**Kick-off: commercial cleaning robot with docking station**

Contract cleaners who look after shops, offices and waiting rooms want the hard floors done at night, with nobody standing by. We will build them a cleaning robot and its docking station. The robot sweeps, vacuums and mops. The station charges it, empties its dust, refills its clean water and takes back the dirty water.

**Robot**
- Passes under shelves 180 mm above the floor, and between fixtures 400 mm apart. It must be able to turn round in that gap.
- Crosses bevelled door strips 5 mm high.
- Cleans at 0.25 m/s or faster, for 2 hours on a charge.
- Carries 0.7 kg of water and dust.

**Station**
- Stands against a wall. At most 420 mm wide, 900 mm high, and 550 mm deep with the robot docked.
- Holds at least 5 litres of clean water, 5 litres of dirty water and 2.5 litres of dust.
- Runs on 230 V and draws no more than 700 W, through an IEC 60320 C14 inlet.
- Shows its state across a lobby.

**Both**
- Robot and station together weigh no more than 25 kg dry, so that two people can carry them in.
- Water spilt from a tank must never reach mains parts.
- The caretaker looks after water, dust, brush and mop without tools.

We plan 2,000 sets a year. The maker is an appliance builder. At this volume plastic moulds are justified, but press dies for sheet metal are not. Final assembly is by hand, with ordinary screwdrivers and hand presses.

**Design reasoning**

**What the numbers ask for**

The 400 mm gap settles the robot's plan. A square body 360 mm wide sweeps 509 mm across its corners when it turns, so it would jam. A round one turns in its own width. I take 360 mm, or 361.2 mm over the bumper's bands.

Dry, I estimate the robot at 4.7 kg. With 0.7 kg of water and dust it weighs 53 N. That is the load for the drive.

The station's limits decide its layout. Beside the robot's bay they leave 420 - 377 = 43 mm, and behind it 550 - 459 = 91 mm, which the mains plug shares. A tank of 5 litres there would be a thin, tall slab, hard to carry level and to rinse. So tanks, pumps and dust bag go above the robot, and the station becomes a tower with the bay in its foot.

Within the tower I could put the tanks at the top and let water run down. That lifts 12 kg of water above the motors, where every leak falls on them. I put the tanks directly over the bay, from 193 mm up, and a shelf at 465 mm above them. The shelf carries the pumps, the dust bag and the vacuum motor.

**A cabinet without press dies**

Laser-cut and folded steel needs no die of its own. Panels are 1 mm; the floor plate and the bay's roof are 1.5 mm. The rounded front corners are aluminium extrusions of 44 mm radius. One section gives the corner, the groove for the front and the screw ports. The front is vacuum formed ABS: one simple tool gives the bulge together with the edges that slide into the columns.

The full tanks put some 125 N of water on the bay's roof. The robot's turret stands only 3.5 mm below it, so an angle brace stiffens the roof in front of the tanks and the curved steel liner props the roof round the back of the bay.

**Docking**

The liner has a radius of 182 mm, which leaves 1.4 mm round the robot's back and centres it. Two steel nipples meet funnels on the robot that catch them 7 mm off centre. Two sprung contacts of about 3 N each and the dust port's lip gasket, another 3 N, push the robot away with 9 N. A pair of magnets, estimated at 17 N, holds it home. The wheels must overcome the remaining 8 N to leave, and the drag of the water couplings' seals, which is to be tested.

The clean tank's water can stand 0.36 m above the robot's inlet and would siphon down, so a normally closed valve sits in that line.

**Wheels that follow the floor**

Rigid wheels lose grip when the caster climbs a strip. Each wheel therefore hangs on a 65 mm arm that drops 24 degrees, or 25 mm. The motor sits on the arm's pivot, so its leads hardly move. A spring at 0.57 N/mm, stretched 33 mm, pulls 19 N on a 28 mm lever. That is about 8 N at the wheel, less than the 15 N I expect it to bear, so on a flat floor the arm stays against its upper stop.

For drive force I add rolling at 53 x 0.05 = 3 N and the mop at 0.17 N·m / 22 mm = 8 N. That makes 11 N. The brush turns the same way as the wheels and helps by 0.068 / 22 mm = 3 N, which I do not count. The wheels are rated at 0.35 N·m each, which is 20 N for the pair at 35 mm radius. Grip allows 30 x 0.6 = 18 N on a dry floor. The 11 N need a friction of 11 / 30 = 0.37, which a floor still wet from the last lane may not give. That is to be measured before release; if it is lower, the tyres or the mop's drag must change.

Three spur stages give 45/12 x 45/12 x 51/12 = 59.8 to 1. At 0.25 m/s the motor turns at 4,080 rpm, well inside its 9,000. At the 1 N·m peak, the final gear's overhang puts 140 N on the inboard 686 bearing, against a usual static rating near 440 N. Gears are acetal. The case is glass-filled nylon, to hold the shaft centres.

**Sweeping and mopping**

A flat pad would be simple, but it leaves the dirty water on the floor. A fleece roller can be wetted by jets, wrung by a lip and pumped dry into a waste tank. I use the same layout for the brush and the mop: a 44 mm roller in a housing that floats 2 mm down and 7 mm up between four posts.

Both gear trains reduce 10.6 to 1. The mop's gear motor gives 0.018 x 10.6 = 0.19 N·m before gear losses, against 0.17 needed. Two meshes at about 95% each leave 0.17, so it has no margin, and a stronger gear motor must be chosen. The side brush has its own gear motor of 0.07 N·m, which is 0.8 N at the tips.

A guard under each roller hooks in at the front and snaps in at the back. The roller drops out by hand, and the fleece pulls off its ribbed tube.

**Height, bumper and energy**

The scanner's beam must clear the lid at 137 mm, so it looks out at 149 mm through a slot under a cap whose top is at 162 mm. The bumper slides on two posts. Its springs need about 3 N to start and 7 N at the end of the 4 mm travel, where hard stops protect the switches.

The battery is a bought 14.4 V, 10 Ah pack: 144 Wh, or 72 W for two hours. It lies low at the front.

**Mouldings and bought parts**

The robot's body is moulded ABS with 0.6 degrees of draft on its walls. Bumper and rear cover are PC-ABS for knocks. Holes that face sideways are made by slides or drilled in a jig. Motors, pumps, blower, scanner, sensors and water couplings are bought.

**Water away from mains**

Inlet, supply and relay sit under a gasketed flame-retardant hood with sealed glands. The vacuum motor's mains leads climb in their own conduit, and the motor is above the tanks. The screwed steel panels and both doors are earthed. Water hoses are 8 x 5 mm silicone bent on 15 mm; I expect them to kink at about 13. The dust hose bends on 120 mm, with rigid elbows where there is no room for that.

**Assembly and service**

The wheel arms come first. Only 3.5 mm lies between the two bearings, too little for a tool, so the inboard bearing goes onto the axle before both enter the case. Arms, brush and mop go into the chassis, then deck, tanks and hoses while the sides are open, then covers, boards and lid. In the tower, the lower hose ends are tied through a service opening in the back and the open plinth, which are closed afterwards.

**Check against the brief**

- Under 180 mm: met, 162 mm. Turning within 400 mm: met, 361.2 mm; only the soft side brush reaches further.
- 5 mm strips: to be tested. The lowest hard parts are ramped skids at 5.1 mm, which rise with their modules. The 12 mm radius caster is small; a square edge of 5 mm would need a push of 1.4 times its load. Dry grip leaves 18 - 11 = 7 N for the climb; if a bevelled strip needs more, the caster must grow or bear less.
- 0.25 m/s: met by the gearing.
- 2 hours: to be tested. I expect it at normal suction, and about 1.5 hours at full power. Blower, processor and scanner can take 40 + 8 + 2 = 50 W of the 72, so the whole draw must be added up and the blower's normal speed set to suit.
- 0.7 kg: met by estimate, without margin. Both tanks full hold 0.49 litres, and 0.35 litres of dust at about 0.6 kg a litre weigh 0.21 kg, which makes 0.70 kg. Small tanks mean several returns for water in one run.
- Station size: met. It is 377 mm wide over the screw heads, 799 high and 459 deep if the side brush stops with a tip at the front, which leaves 91 mm for the mains plug. The doors open sideways, so about 260 mm must be free on each side for service.
- Capacities: met, 6.2 litres in each tank and a 3 litre bag.
- 230 V and C14 inlet: met. 700 W: to be tested. The vacuum motor takes 650 W, so the controller pauses charging, dryer and pumps while it runs.
- State visible across a lobby: to be tested, with a lit bar 266 mm long.
- 25 kg: 22.3 kg by estimate, to be weighed.
- Spills: to be tested. A closed drip tray would hold 1.6 litres, not a whole tank, and leave 6.2 - 1.6 = 4.6 litres to the hood's one foam seal. So the tray has a spout, which leads all above 1.0 litre out through the plinth to the floor, on the side away from the hood. It passes about 2 litres a minute, twice what a pump gives. A tank that bursts empties faster, and then the hood must keep out what runs over the rim.
- Care without tools: tanks, bag, bin, main brush and mop need none, but the shallow grips on the doors and the bin are to be tested. A screw in the side brush would need a tool, so its hub snaps into a groove in the shaft; its hold is to be tested. A filter between tied hoses would need one too, so a strainer stands at the foot of the clean tank's pickup hose and is rinsed with the tank.
- 2,000 a year: the processes suit it; not costed. The lids of the robot's tanks and the mop's spray cap are welded by ultrasound, which must be done before final assembly. The wheel motors' screws have cheese heads of 4.5 mm with a cross recess, as a pan head of 5 mm would clear the pinion by only 0.1 mm. Assembly with ordinary screwdrivers is missed for the nuts, which need a nut driver: would the buyer allow one? If not, screws must take their place, and how is to be worked out.

Other trade-offs remain. The station neither lifts nor washes the mop, so the fleece goes to the laundry. A full charge takes over 5 hours at 2 A. At peak torque the brush gear pushes its bearing down with 16 N, and the tooth mesh there must be tested. Some plugs of equal size have different pin orders, so their leads must be marked with the names of their sockets; the model has no marks yet.

The model below still has the nuts and the mop's weak gear motor. It can't be released before the question of the nut driver is settled and a stronger motor is chosen.

design.py (build123d, millimetres) builds the pieces and their assembly, and ends with product, the parts list, where each made piece names the folder of its shop programs. Its other words: bodies: what moves as one, the first standing still; joins: how the copies of a body hold; joints: a tree, each at 0 in the pose drawn; stops: copies that meet at the end of a range; couples: gears, screws, belts and cables; followers: pushed along until they touch; springs: their two ends; cables: drawn only; order: each copy with the way it comes from, and how far; show: about six seconds of the product at work; slings: cloth or cord fast to two bodies; bends: pressed aside as the other moves; limbs: a latch, tab or flap that bends as part of its piece; carries: the load of its use; yearly: how many are made in a year; spec: the ratings, loads, sizes and flows of such a product; drives: what moves each axis; tools: tool points with their payload. Part 1 of 5:

FILE: design.py
"""Commercial cleaning robot and its service tower. The tower's back lies at y = 0. The robot's pieces are drawn about the point of the floor under its axle; it faces -y, so +x is its left."""
import math

from build123d import *


DRAFT = 0.6  # degrees, on every moulded wall
WALL = 2.3  # of mouldings
PILOT, CLEAR, BOSS = 2.3, 3.2, 6.5  # for 2.9 tapping screws (ISO 7049): pilot hole, clearance hole, boss
FINE_PILOT, FINE_CLEAR, FINE_BOSS = 1.7, 2.5, 5  # for 2.2 tapping screws
SHEET_PILOT = 2.2  # for 2.9 tapping screws in steel sheet
MAGNET_SEAT, MAGNET_BOSS = 8.1, 11.5  # for glued magnets 8 x 3
SMALL_MAGNET_SEAT, SMALL_MAGNET_BOSS = 6.1, 9.5  # for 6 x 2
STUD_HOLE, CLINCH_HOLE = 3, 4.2  # for self-clinching M3 studs; nuts and standoffs
LEAN = math.tan(math.radians(DRAFT))
SIDES = (1, -1)

# ---- Tower, outside
SIDE, HEIGHT, CAP_Z = 185, 799, 785  # half width; top; underside of the cap
SHEET, PLATE = 1, 1.5  # steel of the panels; of floor plate and bay roof
BACK_Y, REAR_Y = -14, -2.5  # inner face of the back panel; end of its flanges
BAY_Z, SEAM_Z, PLINTH_Y = 167, 192, -255
JAMB_Y, FACE_Y, COLUMN_R, COLUMN_WALL = -281, -329, 44, 1.8
PANEL_X, PANEL_EDGE_Y, PANEL_Y, PANEL_FLANGE_Y, PANEL_WALL = 124, -351, -366, -321.2, 2.6
PANEL_R = (PANEL_X ** 2 + (PANEL_EDGE_Y - PANEL_Y) ** 2) / (2 * (PANEL_EDGE_Y - PANEL_Y))
ROOF_TOP = BAY_Z + PLATE
COLUMN_L = CAP_Z - ROOF_TOP
BAR_Z, BAR_L, BAR_W, BAR_SCREWS = 468, 266, 16, (-141, 141)
EYE_X, EYE_Z, EYE_D = 28, 689, 17
DOOR_Y, DOOR_Z, DOOR_LIP, DOOR_HINGE_LIP = (-280, -20.5), (193, 784), 9, 21
PULL_AT, PULL_SIZE = (-237, 488), (35, 131)
WINDOW_AT, WINDOW_SIZE = (-154, 405), (84, 22)
HINGE_Y, HINGE_ZS, HINGE_L, HINGE_HOLE_X = (BACK_Y + DOOR_Y[1]) / 2, (312, 688), 60, -14
KNUCKLE_R, LEAF_T = BACK_Y - HINGE_Y, 3
HINGE_FIXED_HOLES, HINGE_DOOR_HOLES = (-22, 22), (-10, 10)
VENT_AT, VENT_SIZE = (-165, 100), (42, 8)
PLINTH_FRONT_Y, PLINTH_REAR_Y, PLINTH_ZS = -244, -7.3, (12, 158)  # screws of the plinth's sides
DOCK_Y, LINER_R, LINER_ANGLE, LINER_TABS, LINER_TAB = -264, 182, 80, (-70, -42, 42, 70), 16
APRON = (36, -308, 150)  # the floor plate's two front arcs: x, y, radius
FLOOR_STUDS = [(s * 180, -287) for s in SIDES]

# ---- Tower, inside: all
COLUMN_PORTS, PORT_D = [(168, -286), (139, -314)], 2.8
CAP_REAR_SCREWS = [(s * 110, -26) for s in SIDES]
HEAD_X, HEAD_Y, HEAD_Z = 88, -66, 140  # dock head: half width, face, top
DOCK_MAGNET, DOCK_MAGNET_BOSS, DOCK_MAGNET_Y = (10, 3), 13.5, 180.6  # y on the robot; the pair holds it home with 17 N against 9 N of contacts and gasket
HEAD_MAGNET_Y = DOCK_Y + DOCK_MAGNET_Y + 0.05
DUCT_END, SEAL_Y = 173.5, 179.2  # the dust port's flat seat on the robot
SEAL_ROOT, SEAL_SIZE, SEAL_T, SEAL_SQUEEZE = (37, 26), (42, 31), 4, 1.5  # the nozzle's lip gasket
NOZZLE_Y = DOCK_Y + SEAL_Y + SEAL_T - SEAL_SQUEEZE
HEAD_POSTS = [(s * 79, z) for s in SIDES for z in (34, 124)]
DRYER_SCREWS = [(s * 62, 17) for s in SIDES]
CONTACT_TIP_Y, CONTACT_STROKE, CONTACT_COLLAR_Y, CONTACT_GUIDE_Y = -88.2, 3.5, -80, -54
CONTACT_D, CONTACT_DOME, CLIP_GROOVE = (10, 5), (2, 7.25), (4, 0.75)  # head and stem; rise and radius; diameter and width
CONTACT_SPRING, CONTACT_SPRING_L = (8, 0.6, 7, 18), HEAD_Y - CONTACT_COLLAR_Y  # springs: outside, wire, coils, free length; fitted length
TAG_THREAD, TAG_HOLE = 4.5, 5.5  # depths in contacts and charge studs, for the M3 screw of a lead's eyelet
LANCE_Y, LANCE_HOLE, LANCE_BUSH_T = (-116, -51), 10, 2.5  # the lances float in rubber bushes
DUST_Y, DUST_HOSE, WATER_HOSE, CONDUIT = -34, (34, 30, 120), (8, 5, 15), (10, 7, 20)  # hoses: outside, bore, bend radius
DUST_SPIGOT, DUST_BORE, ELBOW_SOCKET, ELBOW_R, ELBOW_LEG = 31, 26, 10, 16, 30  # rigid elbows take the dust round both corners
ELBOW_REACH = DUST_Y - HEAD_Y - WALL  # from the socket's mouth to the leg's axis
SERVICE_AT, SERVICE_SIZE = (0, 79), (172, 66)  # the opening through which the dock head is plumbed
SERVICE_SCREWS = [(s * 91, SERVICE_AT[1] + z) for s in SIDES for z in (-26, 26)]
CLEAN_RISER, WASTE_RISER, MAINS_RISER, CABLE_RISER, GROMMET_HOLE = (34, -30), (50, -30), (68, -35), (112, -35), 20
SHELF_Z, SHELF_X, SHELF_SCREW_X = 465, 162, 156
SHELF_SCREW_Z = (CAP_Z + ROOF_TOP) / 2  # at the columns' middle, so that one column serves both sides
BACK_SCREWS = {"floor": [(s * 60, 12) for s in SIDES], "roof": [(s * 70, 158) for s in SIDES],
               "shelf": [(s * x, SHELF_SCREW_Z) for s in SIDES for x in (75, 145)], "bulkhead": [(-29, 520), (-29, 685)]}
TANK_AT, TANK_SIZE, TANK_Z, TANK_PORT = (96, -165), (142, 222, 248), 193, (40, 227)  # port: y and z on the tank
TRAY_X, TRAY_Y, TRAY_RAILS = 172, (-279.5, -48.5), (-96, -45, 45, 96)  # one drip tray under both tanks; the rails' y counts from the tanks' middle
TANK_KEY, TANK_NICHE = (78, 4.5), (22, 70, 40)  # the key's y and height; the finger niche low in the tank's front
SPOUT_AT, SPOUT_W, SPOUT_SILL, SPOUT_END = -232, 36, 16, SIDE + SHEET + 2  # the tray's overflow: y, width, height of its sill in the tray, reach
STRAINER_AT, STRAINER_L = (-53, TANK_PORT[0]), 12  # on the clean tank's floor
TRAY_STUDS, BRACE_STUDS = [(0, y) for y in (-62, 62)], [(x, -291) for x in (-120, 0, 120)]
SOCKETS = [(0, TANK_AT[1] + s * TANK_PORT[0]) for s in SIDES]  # waste, clean
SOCKET_SCREWS = (-12, 12)
SOUNDING_Y = 50  # of the holes in a tank's lid
LEVEL_SENSORS = [(s * TANK_AT[0], TANK_AT[1] + SOUNDING_Y) for s in SIDES]
CATCH_AT, CATCH_SCREWS = (165, -175), (-14, 14)
TOWER_PUMP_X, WASTE_PUMP_Y, CLEAN_PUMP_Y = 75, -80, -160
VALVE_AT, VALVE_L, VALVE_SCREWS = (45, -202), 20, [(s * 13, 0) for s in SIDES]  # shuts the clean line, which would siphon
BULKHEAD_X, BULKHEAD_TOP, BULKHEAD_SCREWS = -40, 710, [(-29, -60), (-29, -245)]
BAG_AT, BAG_BOX, BAG_INLET, BAG_SWITCH = (-150, 600), (210, 190, 120), (-78, 655), (-78, 615)
VACUUM_AT, VACUUM_L, VACUUM_SCREW_R, VACUUM_PEGS = (-175, 600), 116, 65, [(48, 0), (-48, 0)]
BAG_WALL, CABLE_PASS = 3, (-60, 485)
POWER_AT, POWER_BOX, POWER_GASKET = (138, 81), (74, 150, 75), (2, 1.4)  # a sealed hood over all that carries mains; its foam, free and squeezed
POWER_SCREWS = [(POWER_AT[0] + s * (POWER_BOX[0] / 2 + 4.5), z) for s in SIDES for z in (30, 132)]
POWER_RIM_Y = BACK_Y - POWER_GASKET[1]
GLANDS, GLAND_HOLE = [(-55, 90), (-55, 110)], 12  # y and z in the hood's side: mains, 24 V
SUPPLY_AT, SUPPLY, INLET_AT, EARTH_AT = (138, 98), (62, 103, 37), (131, 28), (164, 30)
RELAY_AT, RELAY_Y = (145, 115), POWER_RIM_Y - POWER_BOX[2] + WALL + 7
SUPPLY_HOLES = [(x, z) for x in (-22, 22) for z in (-37, 37)]  # its maker lets a screw in 2 deep
STRAP_X, STRAP_Z = 152, 745  # the doors' earth straps
RELAY_SCREWS = (-24, 24)
TOWER_BOARD_AT, TOWER_BOARD, TOWER_BOARD_HOLES = (105, 660), (100, 70), [(x, y) for x in (-45, 45) for y in (-30, 30)]
TOWER_SOCKETS = {"supply": (-32, -28), "dock": (-12, -29), "dryer": (6, -29), "relay": (18, -29), "pumps": (32, -29), "lamps": (32, 29), "sensors": (10, 29)}
LIGHT_BOARD, LIGHT_SOCKET = (16, 296), (0, 129)
BOARD_T = 1.6

# ---- Robot, outside
POSE_Y, POSE_TURN = -326, 11
RADIUS, SKIRT_Z, BAND_Z, LID_Z, TOP_Z = 180, 12, (69, 95), 134.5, 137
BUMPER_END_Y, REAR_END_Y, FLANK_Y = -6.5, 22, 9
LID_R = (174, 163)  # front, rear
DISHES, DISH_D, DISH_DEPTH = [(s * 56, -56) for s in SIDES], 52, 6
BUTTON_AT, BUTTON_SIZE, STOP_AT, BUTTON_TRAVEL = (0, -141), (50, 20), (-96, 127), 1.5
TURRET_Y, TURRET_R, TURRET_Z, DISC_R, RING_R = 52, 30, (153.5, 162), 80, 94
GRILLE_ANGLE, GRILLE_Z, GRILLE_D, GRILLE_R, SPEAKER_DEPTH = 80, 36, 40, 178.8, 5.5  # angles count from the front
SONAR_ANGLE, SONAR_Z, SONAR_D = 107, 52, 30
REAR_BAND_Y, REAR_BAND_Z = 36, (25, 83)

# ---- Robot, inside: all
FLOOR_Z, FLOOR_TOP, RIM_Z, CHASSIS_R = 10, 12.5, 20, 171
DECK_Z, DECK_TOP, SHELL_Z, SHELL_TOP = 80, 82.5, 125.5, 128
SHELL_POSTS = [(s * x, y) for s in SIDES for x, y in ((124, -98), (127, 92))]
DECK_POSTS = [(s * x, y) for s in SIDES for x, y in ((47, -148), (29, 153))]
CLIFF_SENSORS = [(s * x, y) for s in SIDES for x, y in ((30, -157), (149.5, -56))]  # 21 ahead of the trailing caster, and 56 ahead of the wheels
BATTERY_AT, BATTERY = (3, -86), (140, 57, 39)
HATCH_SCREWS = [(BATTERY_AT[0] + s * 78, BATTERY_AT[1]) for s in SIDES]
BATTERY_LEAD = (55, -104)
CASTER_Y, CASTER_TRAIL, CASTER_R, CASTER_ROOF = -142, -6, 12, 30.2
SHELL_FEET = [(0, -158), (-70, 143)]  # under the buttons
SIDE_BRUSH_AT, SIDE_BRUSH_R, SIDE_MOTOR_Z = (-104, -109), 86, 23  # its tips pass the flank by 10
GUIDE_X, GUIDE_Z, GUIDE_LUG_Y, GUIDE_SEAT_Y, BUMPER_TRAVEL = 72, 93, (-146, -142), -157, 4
BUMPER_SPRING, BUMPER_SPRING_L = (8.4, 0.6, 5, 14), GUIDE_LUG_Y[0] + 0.1 - GUIDE_SEAT_Y
BUMP_SWITCH, BUMP_STOP_Y = (95, -127), -139
BUMP_FINGERS = [s * BUMP_SWITCH[0] - 4.2 for s in SIDES]
FORK_X, FORK_EAR_Y = (162, 168), (-38, -18)  # at each end the bumper straddles an ear of the deck
REAR_TABS, TAB_T = [(s * x, y) for s in SIDES for x, y in ((45, 153), (101, 123))], 2.4  # the rear cover is screwed down on the deck
CHARGE_X, CHARGE_Z, CHARGE_SEAT_Y, STUD_HEAD, STUD_SHANK = 32, 35, 176.3, (14, 2), (6, 11)
COUPLING_X, COUPLING_Z, RECEIVER_Z = 72, 58, 105
COUPLING_Y, COUPLING_D, COUPLING_HEAD, BRACKET_Y = (143, 161), 12, 20, (150, 153)
PORT_X, PORT_Z = 16, (56, 77)  # emptying port: half width, bottom and top
BIN_X, BIN_Y, BIN_Z, FILTER_X = 76, (-88, 16), (84.5, 124), (29, 39)
BIN_LATCH, BIN_KEY_X = (10, 14), 63  # width and height of the lugs under which the lid latches; a rib lets the bin in one way round only
RISER = (-20, 20, -17, 0)  # x0, x1, y0, y1
EMPTYING_AT, CLEAN_AIR_AT, FAN_AT = (-45, -3), (57, -12), (57, 100)
BIN_PORT, GASKET_RIM, FLAP_SIZE, FLAP_ROOT = (30, 26), 4.5, (27, 25), -8
BIN_MAGNETS = [(-45, -28), (0, -29), (57, -39)]
FAN_EARS = [(41 * math.cos(math.radians(a)), 41 * math.sin(math.radians(a))) for a in (110, 190, 340)]
DUCT_SCREWS = [(29, 28), (-69.5, 24), (57, 123), (-25, 138), (25, 138)]
ROBOT_TANK_AT, ROBOT_TANK, ROBOT_TANK_PORTS = (115, 2), (58, 140, 41), [(x, 60) for x in (-14, 0, 14)]  # the middle port is the overflow
RINSE_AT, RINSE_D, MAIN_SWITCH_AT = (0, 28), 24, (42, -128)
ROBOT_PUMP_AT, PUMP_AXIS_Z, PUMP_PORTS, PUMP_SCREWS = (59, 38), 15.5, (-6.5, 6.5), (10, 42)
MAIN_BOARD_AT, MAIN_BOARD, MAIN_BOARD_HOLES, BOARD_Z = (0, -121), (128, 58), [(x, y) for x in (-59, 59) for y in (-24, 24)], 88.5
MAIN_SOCKETS = {"battery": (44, 23), "switch": (28, 23), "charge": (59, -10), "fan": (14, 24), "waste pump": (2, 24), "clean pump": (-8, 24), "mop": (-18, 24), "brush": (-28, 24), "side brush": (-38, 24),
                "left wheel": (59, 8), "right wheel": (-59, 8), "left sensors": (42, -24), "right sensors": (-42, -24), "processor": (-59, -10), "panel": (-18, -24)}
PROCESSOR_AT, PROCESSOR_HOLES = (-50, 108), [(x, y) for x in (-29, 29) for y in (-24, 24)]
CABLE_HOLES, CABLE_HOLE_D = [(74, -104), (-74, -104), (-72, 48)], 18  # the battery's plug passes
LID_MAGNETS = [(s * 132, -15) for s in SIDES]
SCANNER_EARS = [(x, y) for x in (-22, 22) for y in (-22, 22)]
PILLARS = [(26.5, 0), (0, 26.5), (-26.5, 0), (0, -26.5)]

# ---- Gears and wheel modules: all
MODULE, SHIFT, BACKLASH, GEAR_WIDTH = 0.8, 0.35, 0.14, 4.5
PINION_TEETH, GEAR_TEETH, WHEEL_TEETH, ROLLER_TEETH = 12, 45, 51, 34  # 59.8 to 1 at the wheels, 10.6 to 1 at the rollers; the mop's motor adds 4.4 to 1
TRACK, WHEEL_R, TYRE_W, ARM, ARM_RISE, ARM_DROP = 250, 35, 20, 65, 8, 24
CASE_X, CASE_FLOOR_X, CASE_RIM_X, COVER_X = 113.5, 111.5, 96.8, 95  # outer face, floor, rim; outer face of the cover
HOUSING_X, HOUSING_Y, ROOF_Z, ARCH_Z = (92.4, 138.6), (-86, 40), 63.5, 73.5  # inside
HOUSING_SCREWS = [(84.5, -76), (146.5, -15), (112, 48)]
JOURNALS = (5, 16)  # radii of the arm's pivot, inboard and outboard
HORN_W, HORN_X, SPRING_Z, SPRING_PEG_Y = 10, 98.8, 72, 24
WING_X, WING_T, WING_Z, ARCH_Y = 108.5, 2.5, 67, -28  # the horn's wing presses the lift switch in the last 6 degrees of the drop
BEARING = (6, 13, 5)  # 686
AXLE_FLAT, STUB_FLAT, MOTOR_FLAT = 2.25, 2, 1.5  # from the axis
WHEEL_MOTOR_SCREW_R, BRUSH_MOTOR_SCREW_R, GEAR_MOTOR_SCREW_R = 8.5, 8, 8.5
CASE_PIN_L, CASE_PIN_X, IDLER_PIN_L, IDLER_PIN_X, END_PLAY = 18, (98, 94.3), 16, -11.5, 0.2  # the gears' pins lie in blind holes at both ends
SPAN, VAULT_R, MOTOR_LEAN = 164, 23, 30  # brush and mop modules: drive face to idle end
ROLLER_Z, ROLLER_R = 21.2, 22  # blades and fleece are pressed 0.8 onto the floor
BRUSH_AT, MOP_AT = (-75, -20), (-82, 100)  # drive face x, axis y
MODULE_Z, MODULE_Y, MODULE_POSTS, POST_Y = 14.5, 34, (20, SPAN - 20), 29.5  # each module floats between four posts; its flange: underside and half width
GUARD_X, GUARD_Y, GUARD_Z, MOUTH_Y = -10, 27, 7.8, 19.6
LATCH_W, HOOK_Y, LATCH_Y = 12, -29.3, 31  # a guard hooks in at the front and snaps in at the back
LATCH_XS, LATCH_POST = [(x, SPAN - 36) for x in (10, 36)], (0.35, 0)  # brush, mop: the latches' places, and what their posts gain from their legs
SADDLE_XS, SADDLE_W = (2.2, SPAN - 5.8), 3.2
NECK_Z, COLLAR_Z = 72.4, 67  # the brush's neck slides in a collar under the deck
GUTTER, GUTTER_ROOF, WRINGER_Y, SPRAY_Y, SPRAY_Z, WASTE_SPIGOT = 10, 30, 20.5, 14.5, 44.3, (111, 26.5)
WATER_SPIGOT, SPRAY_XS, SIEVE_Z = (57, SPRAY_Y), [SPAN / 2 + 15 * (k - 4.5) for k in range(10)], (12, 18)
ROLLER_COVER_SCREWS = [(-4, 66), (-31, 28)]


def toward(point, distance, degrees):
    return point[0] + distance * math.cos(math.radians(degrees)), point[1] + distance * math.sin(math.radians(degrees))


def heading(a, b):
    return math.degrees(math.atan2(b[1] - a[1], b[0] - a[0]))


def centres(teeth):
    return MODULE * (PINION_TEETH + teeth) / 2


# Shafts of a wheel's gear train and of a roller's, as (y, z)
AXLE = (0, WHEEL_R)
PIVOT = toward(AXLE, ARM, 180 - ARM_RISE)
SECOND = toward(AXLE, centres(WHEEL_TEETH), 168)
FIRST = toward(PIVOT, centres(GEAR_TEETH), heading(PIVOT, SECOND) - math.degrees(math.acos(math.dist(PIVOT, SECOND) / 2 / centres(GEAR_TEETH))))
CASE_SCREWS = [(-46, 55), (-22, 17.5), toward(PIVOT, 11, heading(FIRST, PIVOT))]
ROLLER = (0, ROLLER_Z)
IDLER = toward(ROLLER, centres(ROLLER_TEETH), 90 + MOTOR_LEAN)
ROLLER_MOTOR = toward(IDLER, centres(GEAR_TEETH), 90 + MOTOR_LEAN)
FLOAT = (FLOOR_TOP - MODULE_Z, round(DECK_Z - ROLLER_MOTOR[1] - 16, 1))  # from the flange on the chassis to the drive's top under the deck
LIFT_SWITCH = (110.5, -49.3)
HOOKS_Y = (PIVOT[0] + 1.2, SPRING_PEG_Y + 2.6)  # the wire, in the horn's hole and behind the peg
WHEEL_SPRING, WHEEL_SPRING_L = (8.5, 1, 41, 57), HOOKS_Y[1] - HOOKS_Y[0]  # 8.4 N at a wheel that bears 15, so the drive does not jack the body up
VACUUM_SCREWS = [toward(VACUUM_AT, VACUUM_SCREW_R, a) for a in (45, 135, 225, 315)]


# ======================================================================== sketches and features
PLANES = {"x": Plane.YZ, "y": Plane.XZ, "z": Plane.XY}  # a sketch's u, v are y, z | x, z | x, y


def rect(u0, u1, v0, v1, r=0.0):
    with BuildSketch() as sketch:
        with Locations(((u0 + u1) / 2, (v0 + v1) / 2)):
            RectangleRounded(abs(u1 - u0), abs(v1 - v0), r) if r else Rectangle(abs(u1 - u0), abs(v1 - v0))
    return sketch.sketch


def around(at, width, height, r=0.0):
    return rect(at[0] - width / 2, at[0] + width / 2, at[1] - height / 2, at[1] + height / 2, r)


def discs(d, *places):
    with BuildSketch() as sketch:
        with Locations(*(places or [(0, 0)])):
            Circle(d / 2)
    return sketch.sketch


def squares(side, *places):
    with BuildSketch() as sketch:
        with Locations(*places):
            Rectangle(side, side)
    return sketch.sketch


def slots(length, width, *places, angle=0):
    with BuildSketch() as sketch:
        with Locations(*(places or [(0, 0)])):
            SlotOverall(length, width, rotation=angle)
    return sketch.sketch


def outline(points, r=0.0):
    with BuildSketch() as sketch:
        Polygon(*points, align=None)
        if r:
            fillet(sketch.vertices(), r)
    return sketch.sketch


def wrapped(circles, more=0.0):
    """The outline drawn tight round circles (centre, radius), given anticlockwise."""
    circles = [(c, r + more) for c, r in circles]
    pairs = list(zip(circles, circles[1:] + circles[:1]))
    normals = [heading(a, b) - math.degrees(math.acos((ra - rb) / math.dist(a, b))) for (a, ra), (b, rb) in pairs]
    with BuildSketch() as sketch:
        with BuildLine():
            for k, ((a, ra), (b, rb)) in enumerate(pairs):
                CenterArc(a, ra, normals[k - 1], (normals[k] - normals[k - 1]) % 360)
                Line(toward(a, ra, normals[k]), toward(b, rb, normals[k]))
        make_face()
    return sketch.sketch


def arch(at, r, bottom):
    """A half circle on sides that spread downward by the draft."""
    (u, v), spread = at, r + (at[1] - bottom) * LEAN
    with BuildSketch() as sketch:
        with BuildLine():
            Polyline((u - r, v), (u - spread, bottom), (u + spread, bottom), (u + r, v))
            ThreePointArc((u + r, v), (u, v + r), (u - r, v))
        make_face()
    return sketch.sketch


def d_shape(d, flat):
    return discs(d) - rect(flat, d, -d, d)


def two_flats(d, flat):
    return discs(d) & rect(-flat, flat, -d, d)


def teeth(count, shift):
    """Involute spur teeth of 20 degrees, the first on +u."""
    pitch = MODULE * count / 2
    base, tip, root = pitch * math.cos(math.radians(20)), pitch + MODULE * (1 + shift), pitch - MODULE * (1.25 - shift)
    involute = lambda r: math.tan(a := math.acos(base / r)) - a
    thick = MODULE * (math.pi / 2 + 2 * shift * math.tan(math.radians(20))) - BACKLASH / 2
    half = lambda r: math.degrees(thick / 2 / pitch + involute(pitch) - involute(max(r, base)))
    edges = []
    for k in range(count):
        at = lambda r, side, k=k: Vector(*toward((0, 0), r, 360 * k / count + side * half(r)))
        flank = (root, (max(root, base) + tip) / 2, tip)
        edges += [Edge.make_three_point_arc(*(at(r, -1) for r in flank)), Edge.make_line(at(tip, -1), at(tip, 1)),
                  Edge.make_three_point_arc(*(at(r, 1) for r in flank[::-1])), Edge.make_line(at(root, 1), at(root, -1, k + 1))]
    return Face(Wire(edges))


def extruded(sketch, a, b, axis="z", draft=0.0):
    """Solids of the sketch from a to b on the axis; with draft they are true at a and narrow toward b."""
    a, b = (-a, -b) if axis == "y" else (a, b)
    solids = [Solid.extrude(face.moved(Location((0, 0, a))), (0, 0, b - a)) for face in sketch.faces()]
    if draft:
        solids = [s.draft([f for f in s.faces() if abs(f.normal_at().Z) < 0.5], Plane((0, 0, a), z_dir=(0, 0, b - a)), draft) for s in solids]
    return [PLANES[axis].location * s for s in solids]


def plate(sketch, a, b, axis="z"):
    add(extruded(sketch, a, b, axis))


def cut(sketch, a, b, axis="z"):
    add(extruded(sketch, a, b, axis), mode=Mode.SUBTRACT)


def pad(sketch, root, tip, axis="z", draft=DRAFT):
    add(extruded(sketch, root, tip, axis, draft))


def pocket(sketch, mouth, floor, axis="z", draft=DRAFT):
    add(extruded(sketch, mouth, floor, axis, draft), mode=Mode.SUBTRACT)


def seat(sketch, mouth, land, end, axis="z"):
    """A short plain seat from land to end, behind a lead-in that has the draft."""
    pocket(sketch, land, mouth, axis, -DRAFT)
    cut(sketch, land, end, axis)


def finger(section, x, width, parting):
    """A hook or latch of that (y, z) section, whose sides have draft both ways from the parting."""
    for way in SIDES:
        add(extruded(outline(section), x - width, x + width, "x")[0].intersect(extruded(around((x, 0), width, 400), parting, parting + 30 * way, draft=DRAFT)[0]))


def turned(profile, at=(0, 0), start=0, angle=360, mode=Mode.ADD):
    """Revolves a profile of (radius, z) about an upright axis."""
    section = Location((*at, 0), (0, 0, start)) * Plane.XZ.location * outline(profile).face()
    add(Solid.revolve(section, angle, Axis((*at, 0), (0, 0, 1))), mode=mode)


def flange(a, b, out, up, height, t):
    """A right-angled flange, bent on a radius of t from the line a to b on the sheet's inner face."""
    with BuildSketch() as section:
        with BuildLine():
            inner, outer = CenterArc((0, t), t, -90, 90), CenterArc((0, t), 2 * t, -90, 90)
            Polyline(inner @ 1, (t, height), (2 * t, height), outer @ 1)
            Line(inner @ 0, outer @ 0)
        make_face()
    add(Solid.extrude(Plane(a, x_dir=out, z_dir=Vector(out).cross(Vector(up))).location * section.sketch.face(), Vector(b) - Vector(a)))


def mirrored(piece):
    with BuildPart() as other:
        mirror(piece, Plane.YZ)
    return other.part


def both(places):
    return [(s * u, v) for s in SIDES for u, v in places]


def shifted(places, by):
    return [(u + by[0], v + by[1]) for u, v in places]


X, Y, Z = Vector(1, 0, 0), Vector(0, 1, 0), Vector(0, 0, 1)


# ======================================================================== tower: cabinet
def tower_plan(inset=0.0):
    """The tower seen from above: round corner columns and the bulging front."""
    with BuildSketch() as plan:
        add(rect(-SIDE + inset, SIDE - inset, FACE_Y + inset, REAR_Y - inset))
        fillet(plan.vertices().group_by(Axis.Y)[0], COLUMN_R - inset)
        add(discs(2 * (PANEL_R - inset), (0, PANEL_Y + PANEL_R)) & rect(-PANEL_X + inset, PANEL_X - inset, PANEL_Y - 1, FACE_Y + 10))
        fillet(plan.vertices().filter_by_position(Axis.Y, PANEL_Y, FACE_Y - 5), 3.5 - inset)
    return plan.sketch


def liner_slots():
    return [Location((0, DOCK_Y), a) * rect(-LINER_TAB / 2 - 0.2, LINER_TAB / 2 + 0.2, LINER_R - 0.4, LINER_R + SHEET + 0.2) for a in LINER_TABS]


def plinth_flanges(face, up):
    """Flanges of floor plate and bay roof, for the plinth's sides and the back panel."""
    edge, rear = SIDE - 2 * PLATE, BACK_Y - 2 * PLATE
    for s in SIDES:
        flange((s * edge, PLINTH_Y + 3, face), (s * edge, rear - 4, face), s * X, up, 17, PLATE)
        flange((s * 25, rear, face), (s * 90, rear, face), Y, up, 17, PLATE)


def make_floor_plate():
    edge, rear, (ax, ay, ar) = SIDE - 2 * PLATE, BACK_Y - 2 * PLATE, APRON
    with BuildPart() as floor:
        apron = wrapped([((-ax, ay), ar), ((ax, ay), ar)]) & rect(-200, 200, -500, ay)
        plate(rect(-edge, edge, PLINTH_Y - 1, rear) + rect(-ax - ar, ax + ar, ay, PLINTH_Y - 1) + apron, 0, PLATE)
        plinth_flanges(PLATE, Z)
        for slot in liner_slots():
            cut(slot, 0, PLATE)
        cut(discs(STUD_HOLE, *FLOOR_STUDS), 0, PLATE)
        cut(discs(CLINCH_HOLE, (PLINTH_FRONT_Y, PLINTH_ZS[0])), -SIDE, SIDE, "x")
        cut(discs(SHEET_PILOT, *BACK_SCREWS["floor"]), BACK_Y, rear, "y")
    return floor.part


def tray_studs():
    return both(shifted(TRAY_STUDS, TANK_AT))


def riser_holes(t):
    cut(slots(80, DUST_HOSE[0] + 3, (0, DUST_Y + 21.5), angle=90), 0, t)
    cut(discs(WATER_HOSE[0] + 2, CLEAN_RISER, WASTE_RISER) + discs(GROMMET_HOLE, CABLE_RISER, MAINS_RISER), 0, t)


def make_bay_roof():
    edge, rear = SIDE - 2 * PLATE, BACK_Y - 2 * PLATE
    with BuildPart() as roof:
        plate(rect(-edge, edge, PLINTH_Y - 1, rear) + (tower_plan() & rect(-200, 200, -400, PLINTH_Y - 1)), 0, PLATE)
        plinth_flanges(0, -Z)
        for slot in liner_slots():
            cut(slot, 0, PLATE)
        riser_holes(PLATE)
        cut(discs(3.8, *both(COLUMN_PORTS)), 0, PLATE)
        cut(discs(STUD_HOLE, *tray_studs(), *BRACE_STUDS), 0, PLATE)
        cut(discs(CLINCH_HOLE, (PLINTH_FRONT_Y, PLINTH_ZS[1] - BAY_Z)), -SIDE, SIDE, "x")
        cut(discs(SHEET_PILOT, *shifted(BACK_SCREWS["roof"], (0, -BAY_Z))), BACK_Y, rear, "y")
    return roof.part


def make_roof_brace():
    """Keeps the roof off the robot's turret when the tanks are full."""
    half, y = 145, BRACE_STUDS[0][1]
    with BuildPart() as brace:
        plate(rect(-half, half, y - 14, y + 8) - discs(3.4, *BRACE_STUDS), 0, PLATE)
        flange((-half, y + 8, PLATE), (half, y + 8, PLATE), Y, Z, 20, PLATE)
    return brace.part


def make_bay_liner():
    r0, r1, tab = LINER_R, LINER_R + SHEET, math.degrees(LINER_TAB / LINER_R)
    with BuildPart() as liner:
        turned([(r0, PLATE), (r1, PLATE), (r1, BAY_Z), (r0, BAY_Z)], start=90 - LINER_ANGLE, angle=2 * LINER_ANGLE)
        for a in LINER_TABS:
            turned([(r0, 0.2), (r1, 0.2), (r1, ROOF_TOP - 0.2), (r0, ROOF_TOP - 0.2)], start=90 + a - tab / 2, angle=tab)
        window = math.degrees(math.asin(HEAD_X / LINER_R))
        turned([(r0 - 1, 0), (r1 + 1, 0), (r1 + 1, HEAD_Z), (r0 - 1, HEAD_Z)], start=90 - window, angle=2 * window, mode=Mode.SUBTRACT)
    return liner.part


def hinge_screws(offsets):
    return [(s * (SIDE + HINGE_HOLE_X), z + dz) for s in SIDES for z in HINGE_ZS for dz in offsets]


def make_back_panel():
    edge, top = SIDE - 2 * SHEET, CAP_Z - 2 * SHEET
    with BuildPart() as back:
        plate(rect(-edge, edge, 0, top), BACK_Y, BACK_Y + SHEET, "y")
        for s in SIDES:
            flange((s * edge, BACK_Y + SHEET, 0), (s * edge, BACK_Y + SHEET, top), s * X, Y, REAR_Y - BACK_Y - SHEET, SHEET)
        flange((-160, BACK_Y, top), (160, BACK_Y, top), Z, -Y, 20, SHEET)
        screws = [p for row in BACK_SCREWS.values() for p in row] + HEAD_POSTS + POWER_SCREWS + hinge_screws(HINGE_FIXED_HOLES) + shifted(SUPPLY_HOLES, SUPPLY_AT)
        vents = [(x, z) for x in (45, 115) for z in range(715, 765, 10)] + [(x, z) for x in (-135,) for z in range(50, 130, 10)]
        cut(discs(3.4, *screws) + slots(56, 4, *vents), BACK_Y, BACK_Y + SHEET, "y")
        cut(around(INLET_AT, 47.5, 27.5, 1), BACK_Y, BACK_Y + SHEET, "y")  # cut-out of an IEC 60320 C14 inlet with switch
        cut(around(SERVICE_AT, *SERVICE_SIZE, 6) + discs(SHEET_PILOT, *SERVICE_SCREWS), BACK_Y, BACK_Y + SHEET, "y")
        cut(discs(STUD_HOLE, EARTH_AT, *both([(STRAP_X, STRAP_Z)])) + discs(CLINCH_HOLE, *shifted(TOWER_BOARD_HOLES, TOWER_BOARD_AT)), BACK_Y, BACK_Y + SHEET, "y")
        cut(discs(CLINCH_HOLE, *[(PLINTH_REAR_Y, z) for z in PLINTH_ZS]), -SIDE, SIDE, "x")
        cut(discs(SHEET_PILOT, *CAP_REAR_SCREWS), top, CAP_Z)
    return back.part


def make_service_cover():
    """Shuts the back panel once the hoses are tied."""
    with BuildPart() as cover:
        plate(around(SERVICE_AT, SERVICE_SIZE[0] + 20, SERVICE_SIZE[1] + 10, 4) - discs(3.4, *SERVICE_SCREWS), 0, SHEET, "y")
    return cover.part


def make_left_plinth_side():
    with BuildPart() as side:
        plate(outline([(0, 0), (PLINTH_Y, 0), (PLINTH_Y, BAY_Z), (JAMB_Y, BAY_Z), (JAMB_Y, SEAM_Z), (0, SEAM_Z)], 1), -SHEET / 2, SHEET / 2, "x")
        cut(around(VENT_AT, *VENT_SIZE, 1), -SHEET, SHEET, "x")
        cut(discs(3.4, *[(y, z) for y in (PLINTH_FRONT_Y, PLINTH_REAR_Y) for z in PLINTH_ZS]), -SHEET, SHEET, "x")
    return side.part


def make_right_plinth_side():
    """Notched for the tray's spout."""
    half, low = SPOUT_W / 2 + WALL + 1, ROOF_TOP + SPOUT_SILL - WALL - 1
    with BuildPart() as side:
        add(make_left_plinth_side())
        cut(rect(SPOUT_AT - half, SPOUT_AT + half, low, SEAM_Z + 1), -SHEET, SHEET, "x")
    return side.part


def column_section():
    w, toe = COLUMN_WALL, PANEL_X + 1.2
    centre = (SIDE - COLUMN_R, FACE_Y + COLUMN_R)
    with BuildSketch() as section:
        add((discs(2 * COLUMN_R, centre) - discs(2 * (COLUMN_R - w), centre)) & rect(centre[0], SIDE, FACE_Y, centre[1]))
        add([rect(SIDE - w, SIDE, centre[1], JAMB_Y), rect(150, SIDE, JAMB_Y - w, JAMB_Y), rect(toe, centre[0], FACE_Y, FACE_Y + w)])
        add([rect(toe, toe + w, FACE_Y, PANEL_FLANGE_Y - 0.3), rect(toe, 135, PANEL_FLANGE_Y - 0.3 - w, PANEL_FLANGE_Y + PANEL_WALL + 0.4 + w)])
        add(rect(toe, 133.2, PANEL_FLANGE_Y - 0.3, PANEL_FLANGE_Y + PANEL_WALL + 0.4), mode=Mode.SUBTRACT)  # groove for the front panel
        add([discs(PORT_D + 2.2 * w, *COLUMN_PORTS), outline([(133.3, -316.5), (135, -318.6), (138.5, -316), (136.6, -313.6)])])
        for (x, y), way in zip(COLUMN_PORTS, (-90, 45)):  # open screw ports
            add([discs(PORT_D, (x, y)), Location((x, y), way) * rect(0, 5, -0.7, 0.7)], mode=Mode.SUBTRACT)
    return section.sketch


def make_column():
    with BuildPart() as column:
        plate(column_section(), -COLUMN_L / 2, COLUMN_L / 2)
        cut(discs(PILOT, (SHELF_SCREW_X, 0)), JAMB_Y, JAMB_Y - COLUMN_WALL, "y")
    return column.part


def panel_section(inset, back):
    """All that lies behind the front panel's face, or behind a face that is inset, as far as back."""
    foot, toe = PANEL_FLANGE_Y + inset, PANEL_X + 0.9 - 0.93 * inset  # the drawn flanks come out thinner
    with BuildSketch() as section:
        add(discs(2 * (PANEL_R - inset), (0, PANEL_Y + PANEL_R)) & outline([(-toe, foot), (-toe + 2.7, foot - 50), (toe - 2.7, foot - 50), (toe, foot)]))
        fillet(section.vertices().group_by(Axis.Y)[0], 4.5 - inset)
        add(rect(-160, 160, foot, back))
        fillet(section.vertices().filter_by(lambda v: abs(abs(v.X) - toe) < 0.01 and abs(v.Y - foot) < 0.01), 0.9)
    return section.sketch


def make_front_panel():
    with BuildPart() as panel:
        plate((panel_section(0, -310) - panel_section(PANEL_WALL, -300)) & rect(-132.5, 132.5, -400, 0), ROOF_TOP + 0.15, CAP_Z - 0.15)
        cut(slots(BAR_L + 0.4, BAR_W + 0.4, (0, BAR_Z), angle=90) + discs(EYE_D + 0.5, *both([(EYE_X, EYE_Z)])), PANEL_Y - 1, PANEL_EDGE_Y, "y")
    return panel.part


def make_top_cap():
    high, wells = HEIGHT - CAP_Z, both(COLUMN_PORTS) + CAP_REAR_SCREWS
    with BuildPart() as cap:
        pad(tower_plan(), 0, high)
        pocket(tower_plan(2.5), 0, high - 2.5)
        for x in (-75, 0, 75):  # ribs
            pad(rect(x - 0.8, x + 0.8, -345, REAR_Y - 1.5), high - 2.5, 4)
        for y in (-100, -200):
            pad(rect(-SIDE + 1.5, SIDE - 1.5, y - 0.8, y + 0.8), high - 2.5, 4.5)
        pad(discs(12.5, *wells), high - 2.5, 0)  # screw wells
        pocket(discs(8, *wells), high, 2.5)
        cut(discs(3.8, *wells), 0, 2.5)
    return cap.part


def make_left_door():
    (y0, y1), (z0, z1), t = DOOR_Y, DOOR_Z, SHEET
    y0, y1, z0, z1 = y0 + 2 * t, y1 - 2 * t, z0 + 2 * t, z1 - 2 * t
    with BuildPart() as door:
        plate(rect(y0, y1, z0, z1), -t, 0, "x")
        flange((-t, y0, z0 + t), (-t, y0, z1 - t), -Y, -X, DOOR_LIP, t)
        flange((-t, y1, z0 + t), (-t, y1, z1 - t), Y, -X, DOOR_HINGE_LIP, t)
        for z, out in ((z0, -Z), (z1, Z)):
            flange((-t, y0 + t, z), (-t, y1 - t, z), out, -X, DOOR_LIP, t)
        cut(around(PULL_AT, PULL_SIZE[0] - 5, PULL_SIZE[1] - 5, 6) + around(WINDOW_AT, *WINDOW_SIZE, 8), -t, 0, "x")
        cut(discs(3.4, *[(HINGE_HOLE_X, z + dz) for z in HINGE_ZS for dz in HINGE_DOOR_HOLES]) + discs(STUD_HOLE, (HINGE_HOLE_X, STRAP_Z)), y1, y1 + 2 * t, "y")
    return door.part


def make_right_door():
    return mirrored(make_left_door())


def make_door_pull():
    w, h = PULL_SIZE
    with BuildPart() as pull:
        plate(around((0, 0), w, h, 8), 0, 1.2)
        pad(around((0, 0), w - 5.2, h - 5.2, 6), 0, -14, draft=2)
        pocket(around((0, 0), w - 8.6, h - 8.6, 4.5), 1.2, -12.2, draft=2)
    return pull.part


def make_light_bar():
    """Its z points into the tower; z = 0 is the front panel's inner face."""
    with BuildPart() as bar:
        plate(slots(LIGHT_BOARD[1] + 4, BAR_W + 8, angle=90), 0, 2)
        pad(slots(BAR_L, BAR_W, angle=90), 0, -PANEL_WALL - 0.2)
        pocket(slots(BAR_L - 4, BAR_W - 4, angle=90), 2, -0.8)
        pad(discs(FINE_BOSS, *[(0, y) for y in BAR_SCREWS]), 2, 9)
        cut(discs(FINE_PILOT, *[(0, y) for y in BAR_SCREWS]), 9, 1.6)
    return bar.part


def make_eye():
    with BuildPart() as eye:
        turned([(0, -2.8), (EYE_D / 2 - 0.1, -2.8), (EYE_D / 2, 0), (12, 0), (12, 2), (4.4, 2), (4.3, 8), (2.61, 8), (2.52, -0.6), (0, -0.6)])
        turned([(4.4, 2), (4.45, -0.6), (6.4, -0.6), (6.5, 2)], mode=Mode.SUBTRACT)
    return eye.part


DUST_Z = PLATE + sum(PORT_Z) / 2


def make_dock_head():
    rear, contacts, lances = HEAD_Y + WALL, both([(CHARGE_X, PLATE + CHARGE_Z)]), both([(COUPLING_X, PLATE + COUPLING_Z)])
    magnet = (0, PLATE + CHARGE_Z)
    with BuildPart() as head:
        pad(rect(-HEAD_X - 3.3, HEAD_X + 3.3, PLATE + 0.1, HEAD_Z + 3, 4), -108, rear, "y")
        pocket(rect(-HEAD_X - 1, HEAD_X + 1, PLATE + 2.1, HEAD_Z + 0.7, 2), -108, HEAD_Y, "y")
        cut(discs(2 * (LINER_R + SHEET + 0.3), (0, DOCK_Y)), 0, BAY_Z)
        pad(around((0, DUST_Z), SEAL_ROOT[0] + 1.5, SEAL_ROOT[1] + 1.5, 5.5), HEAD_Y, NOZZLE_Y, "y")  # dust nozzle, and the spigot for its elbow
        pocket(around((0, DUST_Z), SEAL_ROOT[0] - 4, SEAL_ROOT[1] - 4, 3), NOZZLE_Y, HEAD_Y + 1, "y")
        pad(discs(DUST_SPIGOT, (0, DUST_Z)), rear, rear + ELBOW_SOCKET, "y")
        pocket(discs(DUST_BORE, (0, DUST_Z)), rear + ELBOW_SOCKET, HEAD_Y + 1, "y")
        pad(rect(-52, 52, 7, 19, 3), HEAD_Y, -78, "y")  # dryer nozzle
        pocket(rect(-50, 50, 9, 17, 1), -78, rear + 1, "y")
        pad(discs(9.5, *contacts), rear, CONTACT_GUIDE_Y, "y")
        pad(discs(12.6, *contacts), HEAD_Y, CONTACT_COLLAR_Y + CONTACT_STROKE, "y")  # spring cups; their rims stop the contacts
        pocket(discs(8.8, *contacts), CONTACT_COLLAR_Y + CONTACT_STROKE, HEAD_Y, "y")
        seat(discs(5.15, *contacts), CONTACT_GUIDE_Y, HEAD_Y + 4, HEAD_Y, "y")
        pad(discs(DOCK_MAGNET_BOSS, magnet), HEAD_Y, HEAD_MAGNET_Y, "y")  # a hollow post for the magnet
        cut(discs(DOCK_MAGNET[0] + 0.1, magnet), HEAD_MAGNET_Y, HEAD_MAGNET_Y + DOCK_MAGNET[1], "y")
        pocket(discs(DOCK_MAGNET_BOSS - 4, magnet), rear, HEAD_MAGNET_Y + DOCK_MAGNET[1] + 2, "y")
        cut(discs(10, (0, PLATE + RECEIVER_Z)) + discs(LANCE_HOLE, *lances), HEAD_Y, rear, "y")
        pad(squares(9.6, *HEAD_POSTS), rear, BACK_Y, "y")
        pocket(squares(5.6, *HEAD_POSTS), HEAD_Y, BACK_Y - 9, "y")
        cut(discs(PILOT, *HEAD_POSTS), BACK_Y - 9, BACK_Y, "y")
        pad(discs(BOSS, *DRYER_SCREWS), rear, rear + 8, "y")
        cut(discs(PILOT, *DRYER_SCREWS), rear - 0.5, rear + 8, "y")
    return head.part


def make_nozzle_gasket():
    """A thin flared lip: the docked robot bends it back with about 3 N, and the suction draws it tight."""
    (w, h), lip = SEAL_ROOT, 1.2
    flare = math.degrees(math.atan((SEAL_SIZE[0] - w) / 2 / SEAL_T))
    with BuildPart() as gasket:
        pad(around((0, 0), w, h, 5), 0, SEAL_T, draft=-flare)
        pocket(around((0, 0), SEAL_SIZE[0] - 2 * lip, SEAL_SIZE[1] - 2 * lip, 7.5 - lip), SEAL_T, 1, draft=flare)
        cut(around((0, 0), w - 4, h - 4, 3), 0, 1)
    return gasket.part


CONTACT_L = CONTACT_GUIDE_Y + 8 - CONTACT_TIP_Y
CONTACT_COLLAR, CONTACT_GROOVE = CONTACT_COLLAR_Y - CONTACT_TIP_Y, CONTACT_GUIDE_Y - CONTACT_TIP_Y


def make_contact():
    """Its z runs from the domed tip into the tower. The groove takes a DIN 6799 clip of size 4."""
    (head, stem), (rise, dome), (groove, width) = CONTACT_D, CONTACT_DOME, CLIP_GROOVE
    with BuildPart() as contact:
        with BuildSketch(Plane.XZ):
            with BuildLine():
                RadiusArc((0, 0), (head / 2, rise), -dome)
                Polyline((head / 2, rise), (head / 2, CONTACT_COLLAR), (stem / 2, CONTACT_COLLAR), (stem / 2, CONTACT_L - 0.5), (stem / 2 - 0.5, CONTACT_L), (0, CONTACT_L), (0, 0))
            make_face()
        revolve(axis=Axis.Z)
        cut(discs(head) - discs(groove), CONTACT_GROOVE, CONTACT_GROOVE + width)
        cut(discs(3), CONTACT_L, CONTACT_L - TAG_THREAD)  # M3
        cut(discs(2.5), CONTACT_L, CONTACT_L - TAG_HOLE)
    return contact.part


def relay_screws():
    return [(RELAY_AT[0], RELAY_AT[1] + z) for z in RELAY_SCREWS]


def moulded_power_box():
    (w, h, deep), rim = POWER_BOX, POWER_RIM_Y
    front = rim - deep + WALL
    with BuildPart() as box:
        pad(around(POWER_AT, w, h, 6), rim, rim - deep, "y")
        pad(discs(BOSS, *POWER_SCREWS), rim, rim - 9, "y")
        for z in {z for _, z in POWER_SCREWS}:
            pad(around((POWER_AT[0], z), w + 6, 1.8), rim, rim - 8, "y")
        plate(discs(BOSS, *POWER_SCREWS), BACK_Y, rim, "y")  # these feet set the gasket's squeeze
        cut(discs(PILOT, *POWER_SCREWS), BACK_Y, rim - 9, "y")
        pocket(around(POWER_AT, w - 2 * WALL, h - 2 * WALL, 6 - WALL), rim, front, "y")
        pad(discs(BOSS, *relay_screws()), front, RELAY_Y, "y")
        pocket(discs(PILOT + 0.1, *relay_screws()), RELAY_Y, front - 0.4, "y")
        cut(discs(2.5, (POWER_AT[0], POWER_AT[1] - h / 2 + 4.6)), front, rim - deep, "y")  # drain
    return box.part


def make_power_box():
    """Supply, inlet, earth stud and relay lie under it, so that no spill and no finger reaches them."""
    side = POWER_AT[0] - POWER_BOX[0] / 2
    with BuildPart() as box:
        add(moulded_power_box())
        cut(discs(GLAND_HOLE, *GLANDS), side - 1, side + 2 * WALL, "x")
    return box.part


def make_power_gasket():
    w, h, _ = POWER_BOX
    with BuildPart() as gasket:
        plate(around((0, 0), w + 2.2, h + 2.2, 7) - around((0, 0), w - 6.8, h - 6.8, 2.5), 0, POWER_GASKET[0])
    return gasket.part


def tower_pump_screws():
    return [(TOWER_PUMP_X + x, y) for y in (WASTE_PUMP_Y, CLEAN_PUMP_Y) for x in PUMP_SCREWS] + shifted(VALVE_SCREWS, VALVE_AT)


def catch_screws():
    return both([(CATCH_AT[0], CATCH_AT[1] + y) for y in CATCH_SCREWS])


def socket_screws():
    return [(x, y + dy) for x, y in SOCKETS for dy in SOCKET_SCREWS]

def make_shelf():
    front, rear, t = JAMB_Y + 2 * SHEET, BACK_Y - 2 * SHEET, SHEET
    with BuildPart() as shelf:
        plate(rect(-SHELF_X, SHELF_X, front, rear) + around((0, CATCH_AT[1]), 2 * (CATCH_AT[0] + 11), 48, 4), 0, t)
        flange((-SHELF_X, front, t), (SHELF_X, front, t), -Y, Z, 19, t)
        for s in SIDES:
            flange((s * 62, rear, t), (s * SHELF_X, rear, t), Y, Z, 19, t)
        riser_holes(t)
        cut(discs(10, *SOCKETS) + discs(12, *LEVEL_SENSORS) + discs(3.4, *tower_pump_screws(), *socket_screws()), 0, t)
        cut(discs(SHEET_PILOT, *catch_screws(), *BULKHEAD_SCREWS), 0, t)
        cut(discs(CLEAR, *both([(SHELF_SCREW_X, SHELF_SCREW_Z - SHELF_Z)])), JAMB_Y, front, "y")
        cut(discs(SHEET_PILOT, *shifted(BACK_SCREWS["shelf"], (0, -SHELF_Z))), BACK_Y, rear, "y")
    return shelf.part


def make_bulkhead():
    x, t = BULKHEAD_X, SHEET
    rear, foot = BACK_Y - 2 * t, SHELF_Z + 3 * t
    with BuildPart() as bulkhead:
        plate(rect(-270, rear, foot, BULKHEAD_TOP), x - t, x, "x")
        flange((x, -270, foot), (x, -30, foot), -Z, X, 18, t)
        flange((x, rear, foot + 25), (x, rear, BULKHEAD_TOP), Y, X, 18, t)
        cut(discs(60, VACUUM_AT) + discs(DUST_HOSE[0] + 2, BAG_INLET) + discs(14, BAG_SWITCH) + discs(GROMMET_HOLE, CABLE_PASS) + discs(CLEAR, *VACUUM_SCREWS), x - t, x, "x")
        cut(discs(CLEAR, *BULKHEAD_SCREWS), SHELF_Z, foot)
        cut(discs(SHEET_PILOT, *BACK_SCREWS["bulkhead"]), BACK_Y, rear, "y")
    return bulkhead.part


def bag_magnets():
    return [(BAG_AT[0], BAG_AT[1] + z) for z in (-BAG_BOX[1] / 2 - 8, BAG_BOX[1] / 2 + 8)]


def make_bag_box():
    """x = 0 is the face on the bulkhead; it opens toward -x. It bears the motor's 20 kPa."""
    (w, h, deep), t, spigot = BAG_BOX, BAG_WALL, SHEET - BULKHEAD_X - ELBOW_REACH + ELBOW_SOCKET
    with BuildPart() as box:
        pad(around(BAG_AT, w, h, 16), -deep, 0, "x", 1)
        pad(around(BAG_AT, w + 8, h + 8, 20) + around(BAG_AT, 24, h + 32, 6), -deep, -deep + 4.2, "x")
        pocket(around(BAG_AT, w - 2 * t, h - 2 * t, 16 - t), -deep, -t, "x", 1)
        cut(discs(MAGNET_SEAT, *bag_magnets()), -deep, -deep + 3, "x")
        pad(discs(DUST_SPIGOT, BAG_INLET), 0, spigot, "x")
        pad(discs(DUST_SPIGOT, BAG_INLET), -t, -26, "x")
        pocket(discs(DUST_BORE, BAG_INLET), -26, spigot, "x")
        cut(slots(44, 5, *[(VACUUM_AT[0], VACUUM_AT[1] + z) for z in (-16, -8, 0, 8, 16)]) + discs(10, BAG_SWITCH), -t, 0, "x")
        for z in (-70, -30, -12, 12, 30, 70):  # ribs keep the bag off the grille
            pad(around((VACUUM_AT[0] + 5, VACUUM_AT[1] + z), 130, 1.8), -t, -14, "x")
        pad(discs(BOSS, *VACUUM_SCREWS), -t, -12, "x")
        cut(discs(PILOT, *VACUUM_SCREWS), -10.4, 0, "x")
    return box.part


def make_bag_cover():
    """Magnets keep it on; the suction draws its flange tight."""
    w, h, _ = BAG_BOX
    plug = 2 * BAG_WALL + 0.5
    with BuildPart() as cover:
        plate(around(BAG_AT, w + 8, h + 8, 20), 0, -2.5, "x")
        pad(around(BAG_AT, 24, h + 32, 6) - around(BAG_AT, 30, h + 2), 0, -4.4, "x")
        pad(around(BAG_AT, w - plug, h - plug, 13) - around(BAG_AT, w - plug - 4, h - plug - 4, 11), 0, 7, "x", 1)
        cut(discs(MAGNET_SEAT, *bag_magnets()), 0, -3, "x")
        for y in (-60, -20, 20, 60):  # ribs against the suction; they are its grip too
            pad(around((BAG_AT[0] + y, BAG_AT[1]), 1.9, h - 2), -2.5, -20, "x")
    return cover.part


def make_vacuum_housing():
    with BuildPart() as housing:
        turned([(54, 0), (72, 0), (72, 2.5), (56.3, 2.5), (55.6, 43.3), (42.3, 43.3), (41.3, VACUUM_L), (0, VACUUM_L), (0, VACUUM_L - WALL), (39, VACUUM_L - WALL), (40, 41), (53.3, 41)])
        cut(discs(CLEAR, *shifted(VACUUM_SCREWS, (-VACUUM_AT[0], -VACUUM_AT[1]))), 0, 2.5)
        for a in range(0, 360, 20):  # exhaust slots
            cut(slots(18, 3.5, toward((0, 0), 27, a), angle=a), VACUUM_L - 3, VACUUM_L)
        cut(discs(GLAND_HOLE), VACUUM_L - 3, VACUUM_L)
        cut(discs(5.3, *VACUUM_PEGS), 40, 44)
    return housing.part


def make_vacuum_gasket():
    with BuildPart() as gasket:
        plate(discs(100) - discs(62), 0, 4)
    return gasket.part


def tray_plan(inset):
    """Its back steps in round the dust hose."""
    x, front, rear, step = TRAY_X - inset, TRAY_Y[0] + inset, TRAY_Y[1] - inset, DUST_Y - DUST_HOSE[0] / 2 - 3 - inset
    return outline([(-x, front), (x, front), (x, rear), (23 + inset, rear), (13 + inset, step), (-13 - inset, step), (-23 - inset, rear), (-x, rear)], 4)


def make_tank_tray():
    """Catches 1 litre, and its spout leads the rest outside. The tanks slide on its rails, each over a key that only its own floor fits."""
    (w, l, _), (x, y), high = TANK_SIZE, TANK_AT, TANK_Z - ROOF_TOP
    rim = high - 0.5
    with BuildPart() as tray:
        pad(tray_plan(0), rim, 0)
        pocket(tray_plan(WALL), rim, WALL)
        pad(rect(-SPOUT_END, 1 - TRAY_X, SPOUT_AT - SPOUT_W / 2 - WALL, SPOUT_AT + SPOUT_W / 2 + WALL), rim - 1, SPOUT_SILL - WALL)  # spout, away from the power box
        pocket(rect(-SPOUT_END - 5, 5 - TRAY_X, SPOUT_AT - SPOUT_W / 2, SPOUT_AT + SPOUT_W / 2), rim, SPOUT_SILL)
        for s in SIDES:
            rib = lambda at, end=TRAY_X - 1.2: rect(s * (x - w / 2 + 2), s * end, y + at - 1.1, y + at + 1.1)
            for at in TRAY_RAILS:
                pad(rib(at), WALL, high)
            pad(rib(TANK_KEY[0]), WALL, high + TANK_KEY[1] - 0.5)
            for side in SIDES:  # guides
                pad(rib(side * (l / 2 - 1.3), x + w / 2 - 6), WALL, high + 6)
        pad(discs(15.6, *tray_studs()), WALL, rim)  # the studs stand dry in these
        pocket(discs(11, *tray_studs()), rim, 2.5)
        cut(discs(3.4, *tray_studs()), 0, 2.5)
    return tray.part


TANK_SPIGOT_X = 4 - TANK_AT[0]
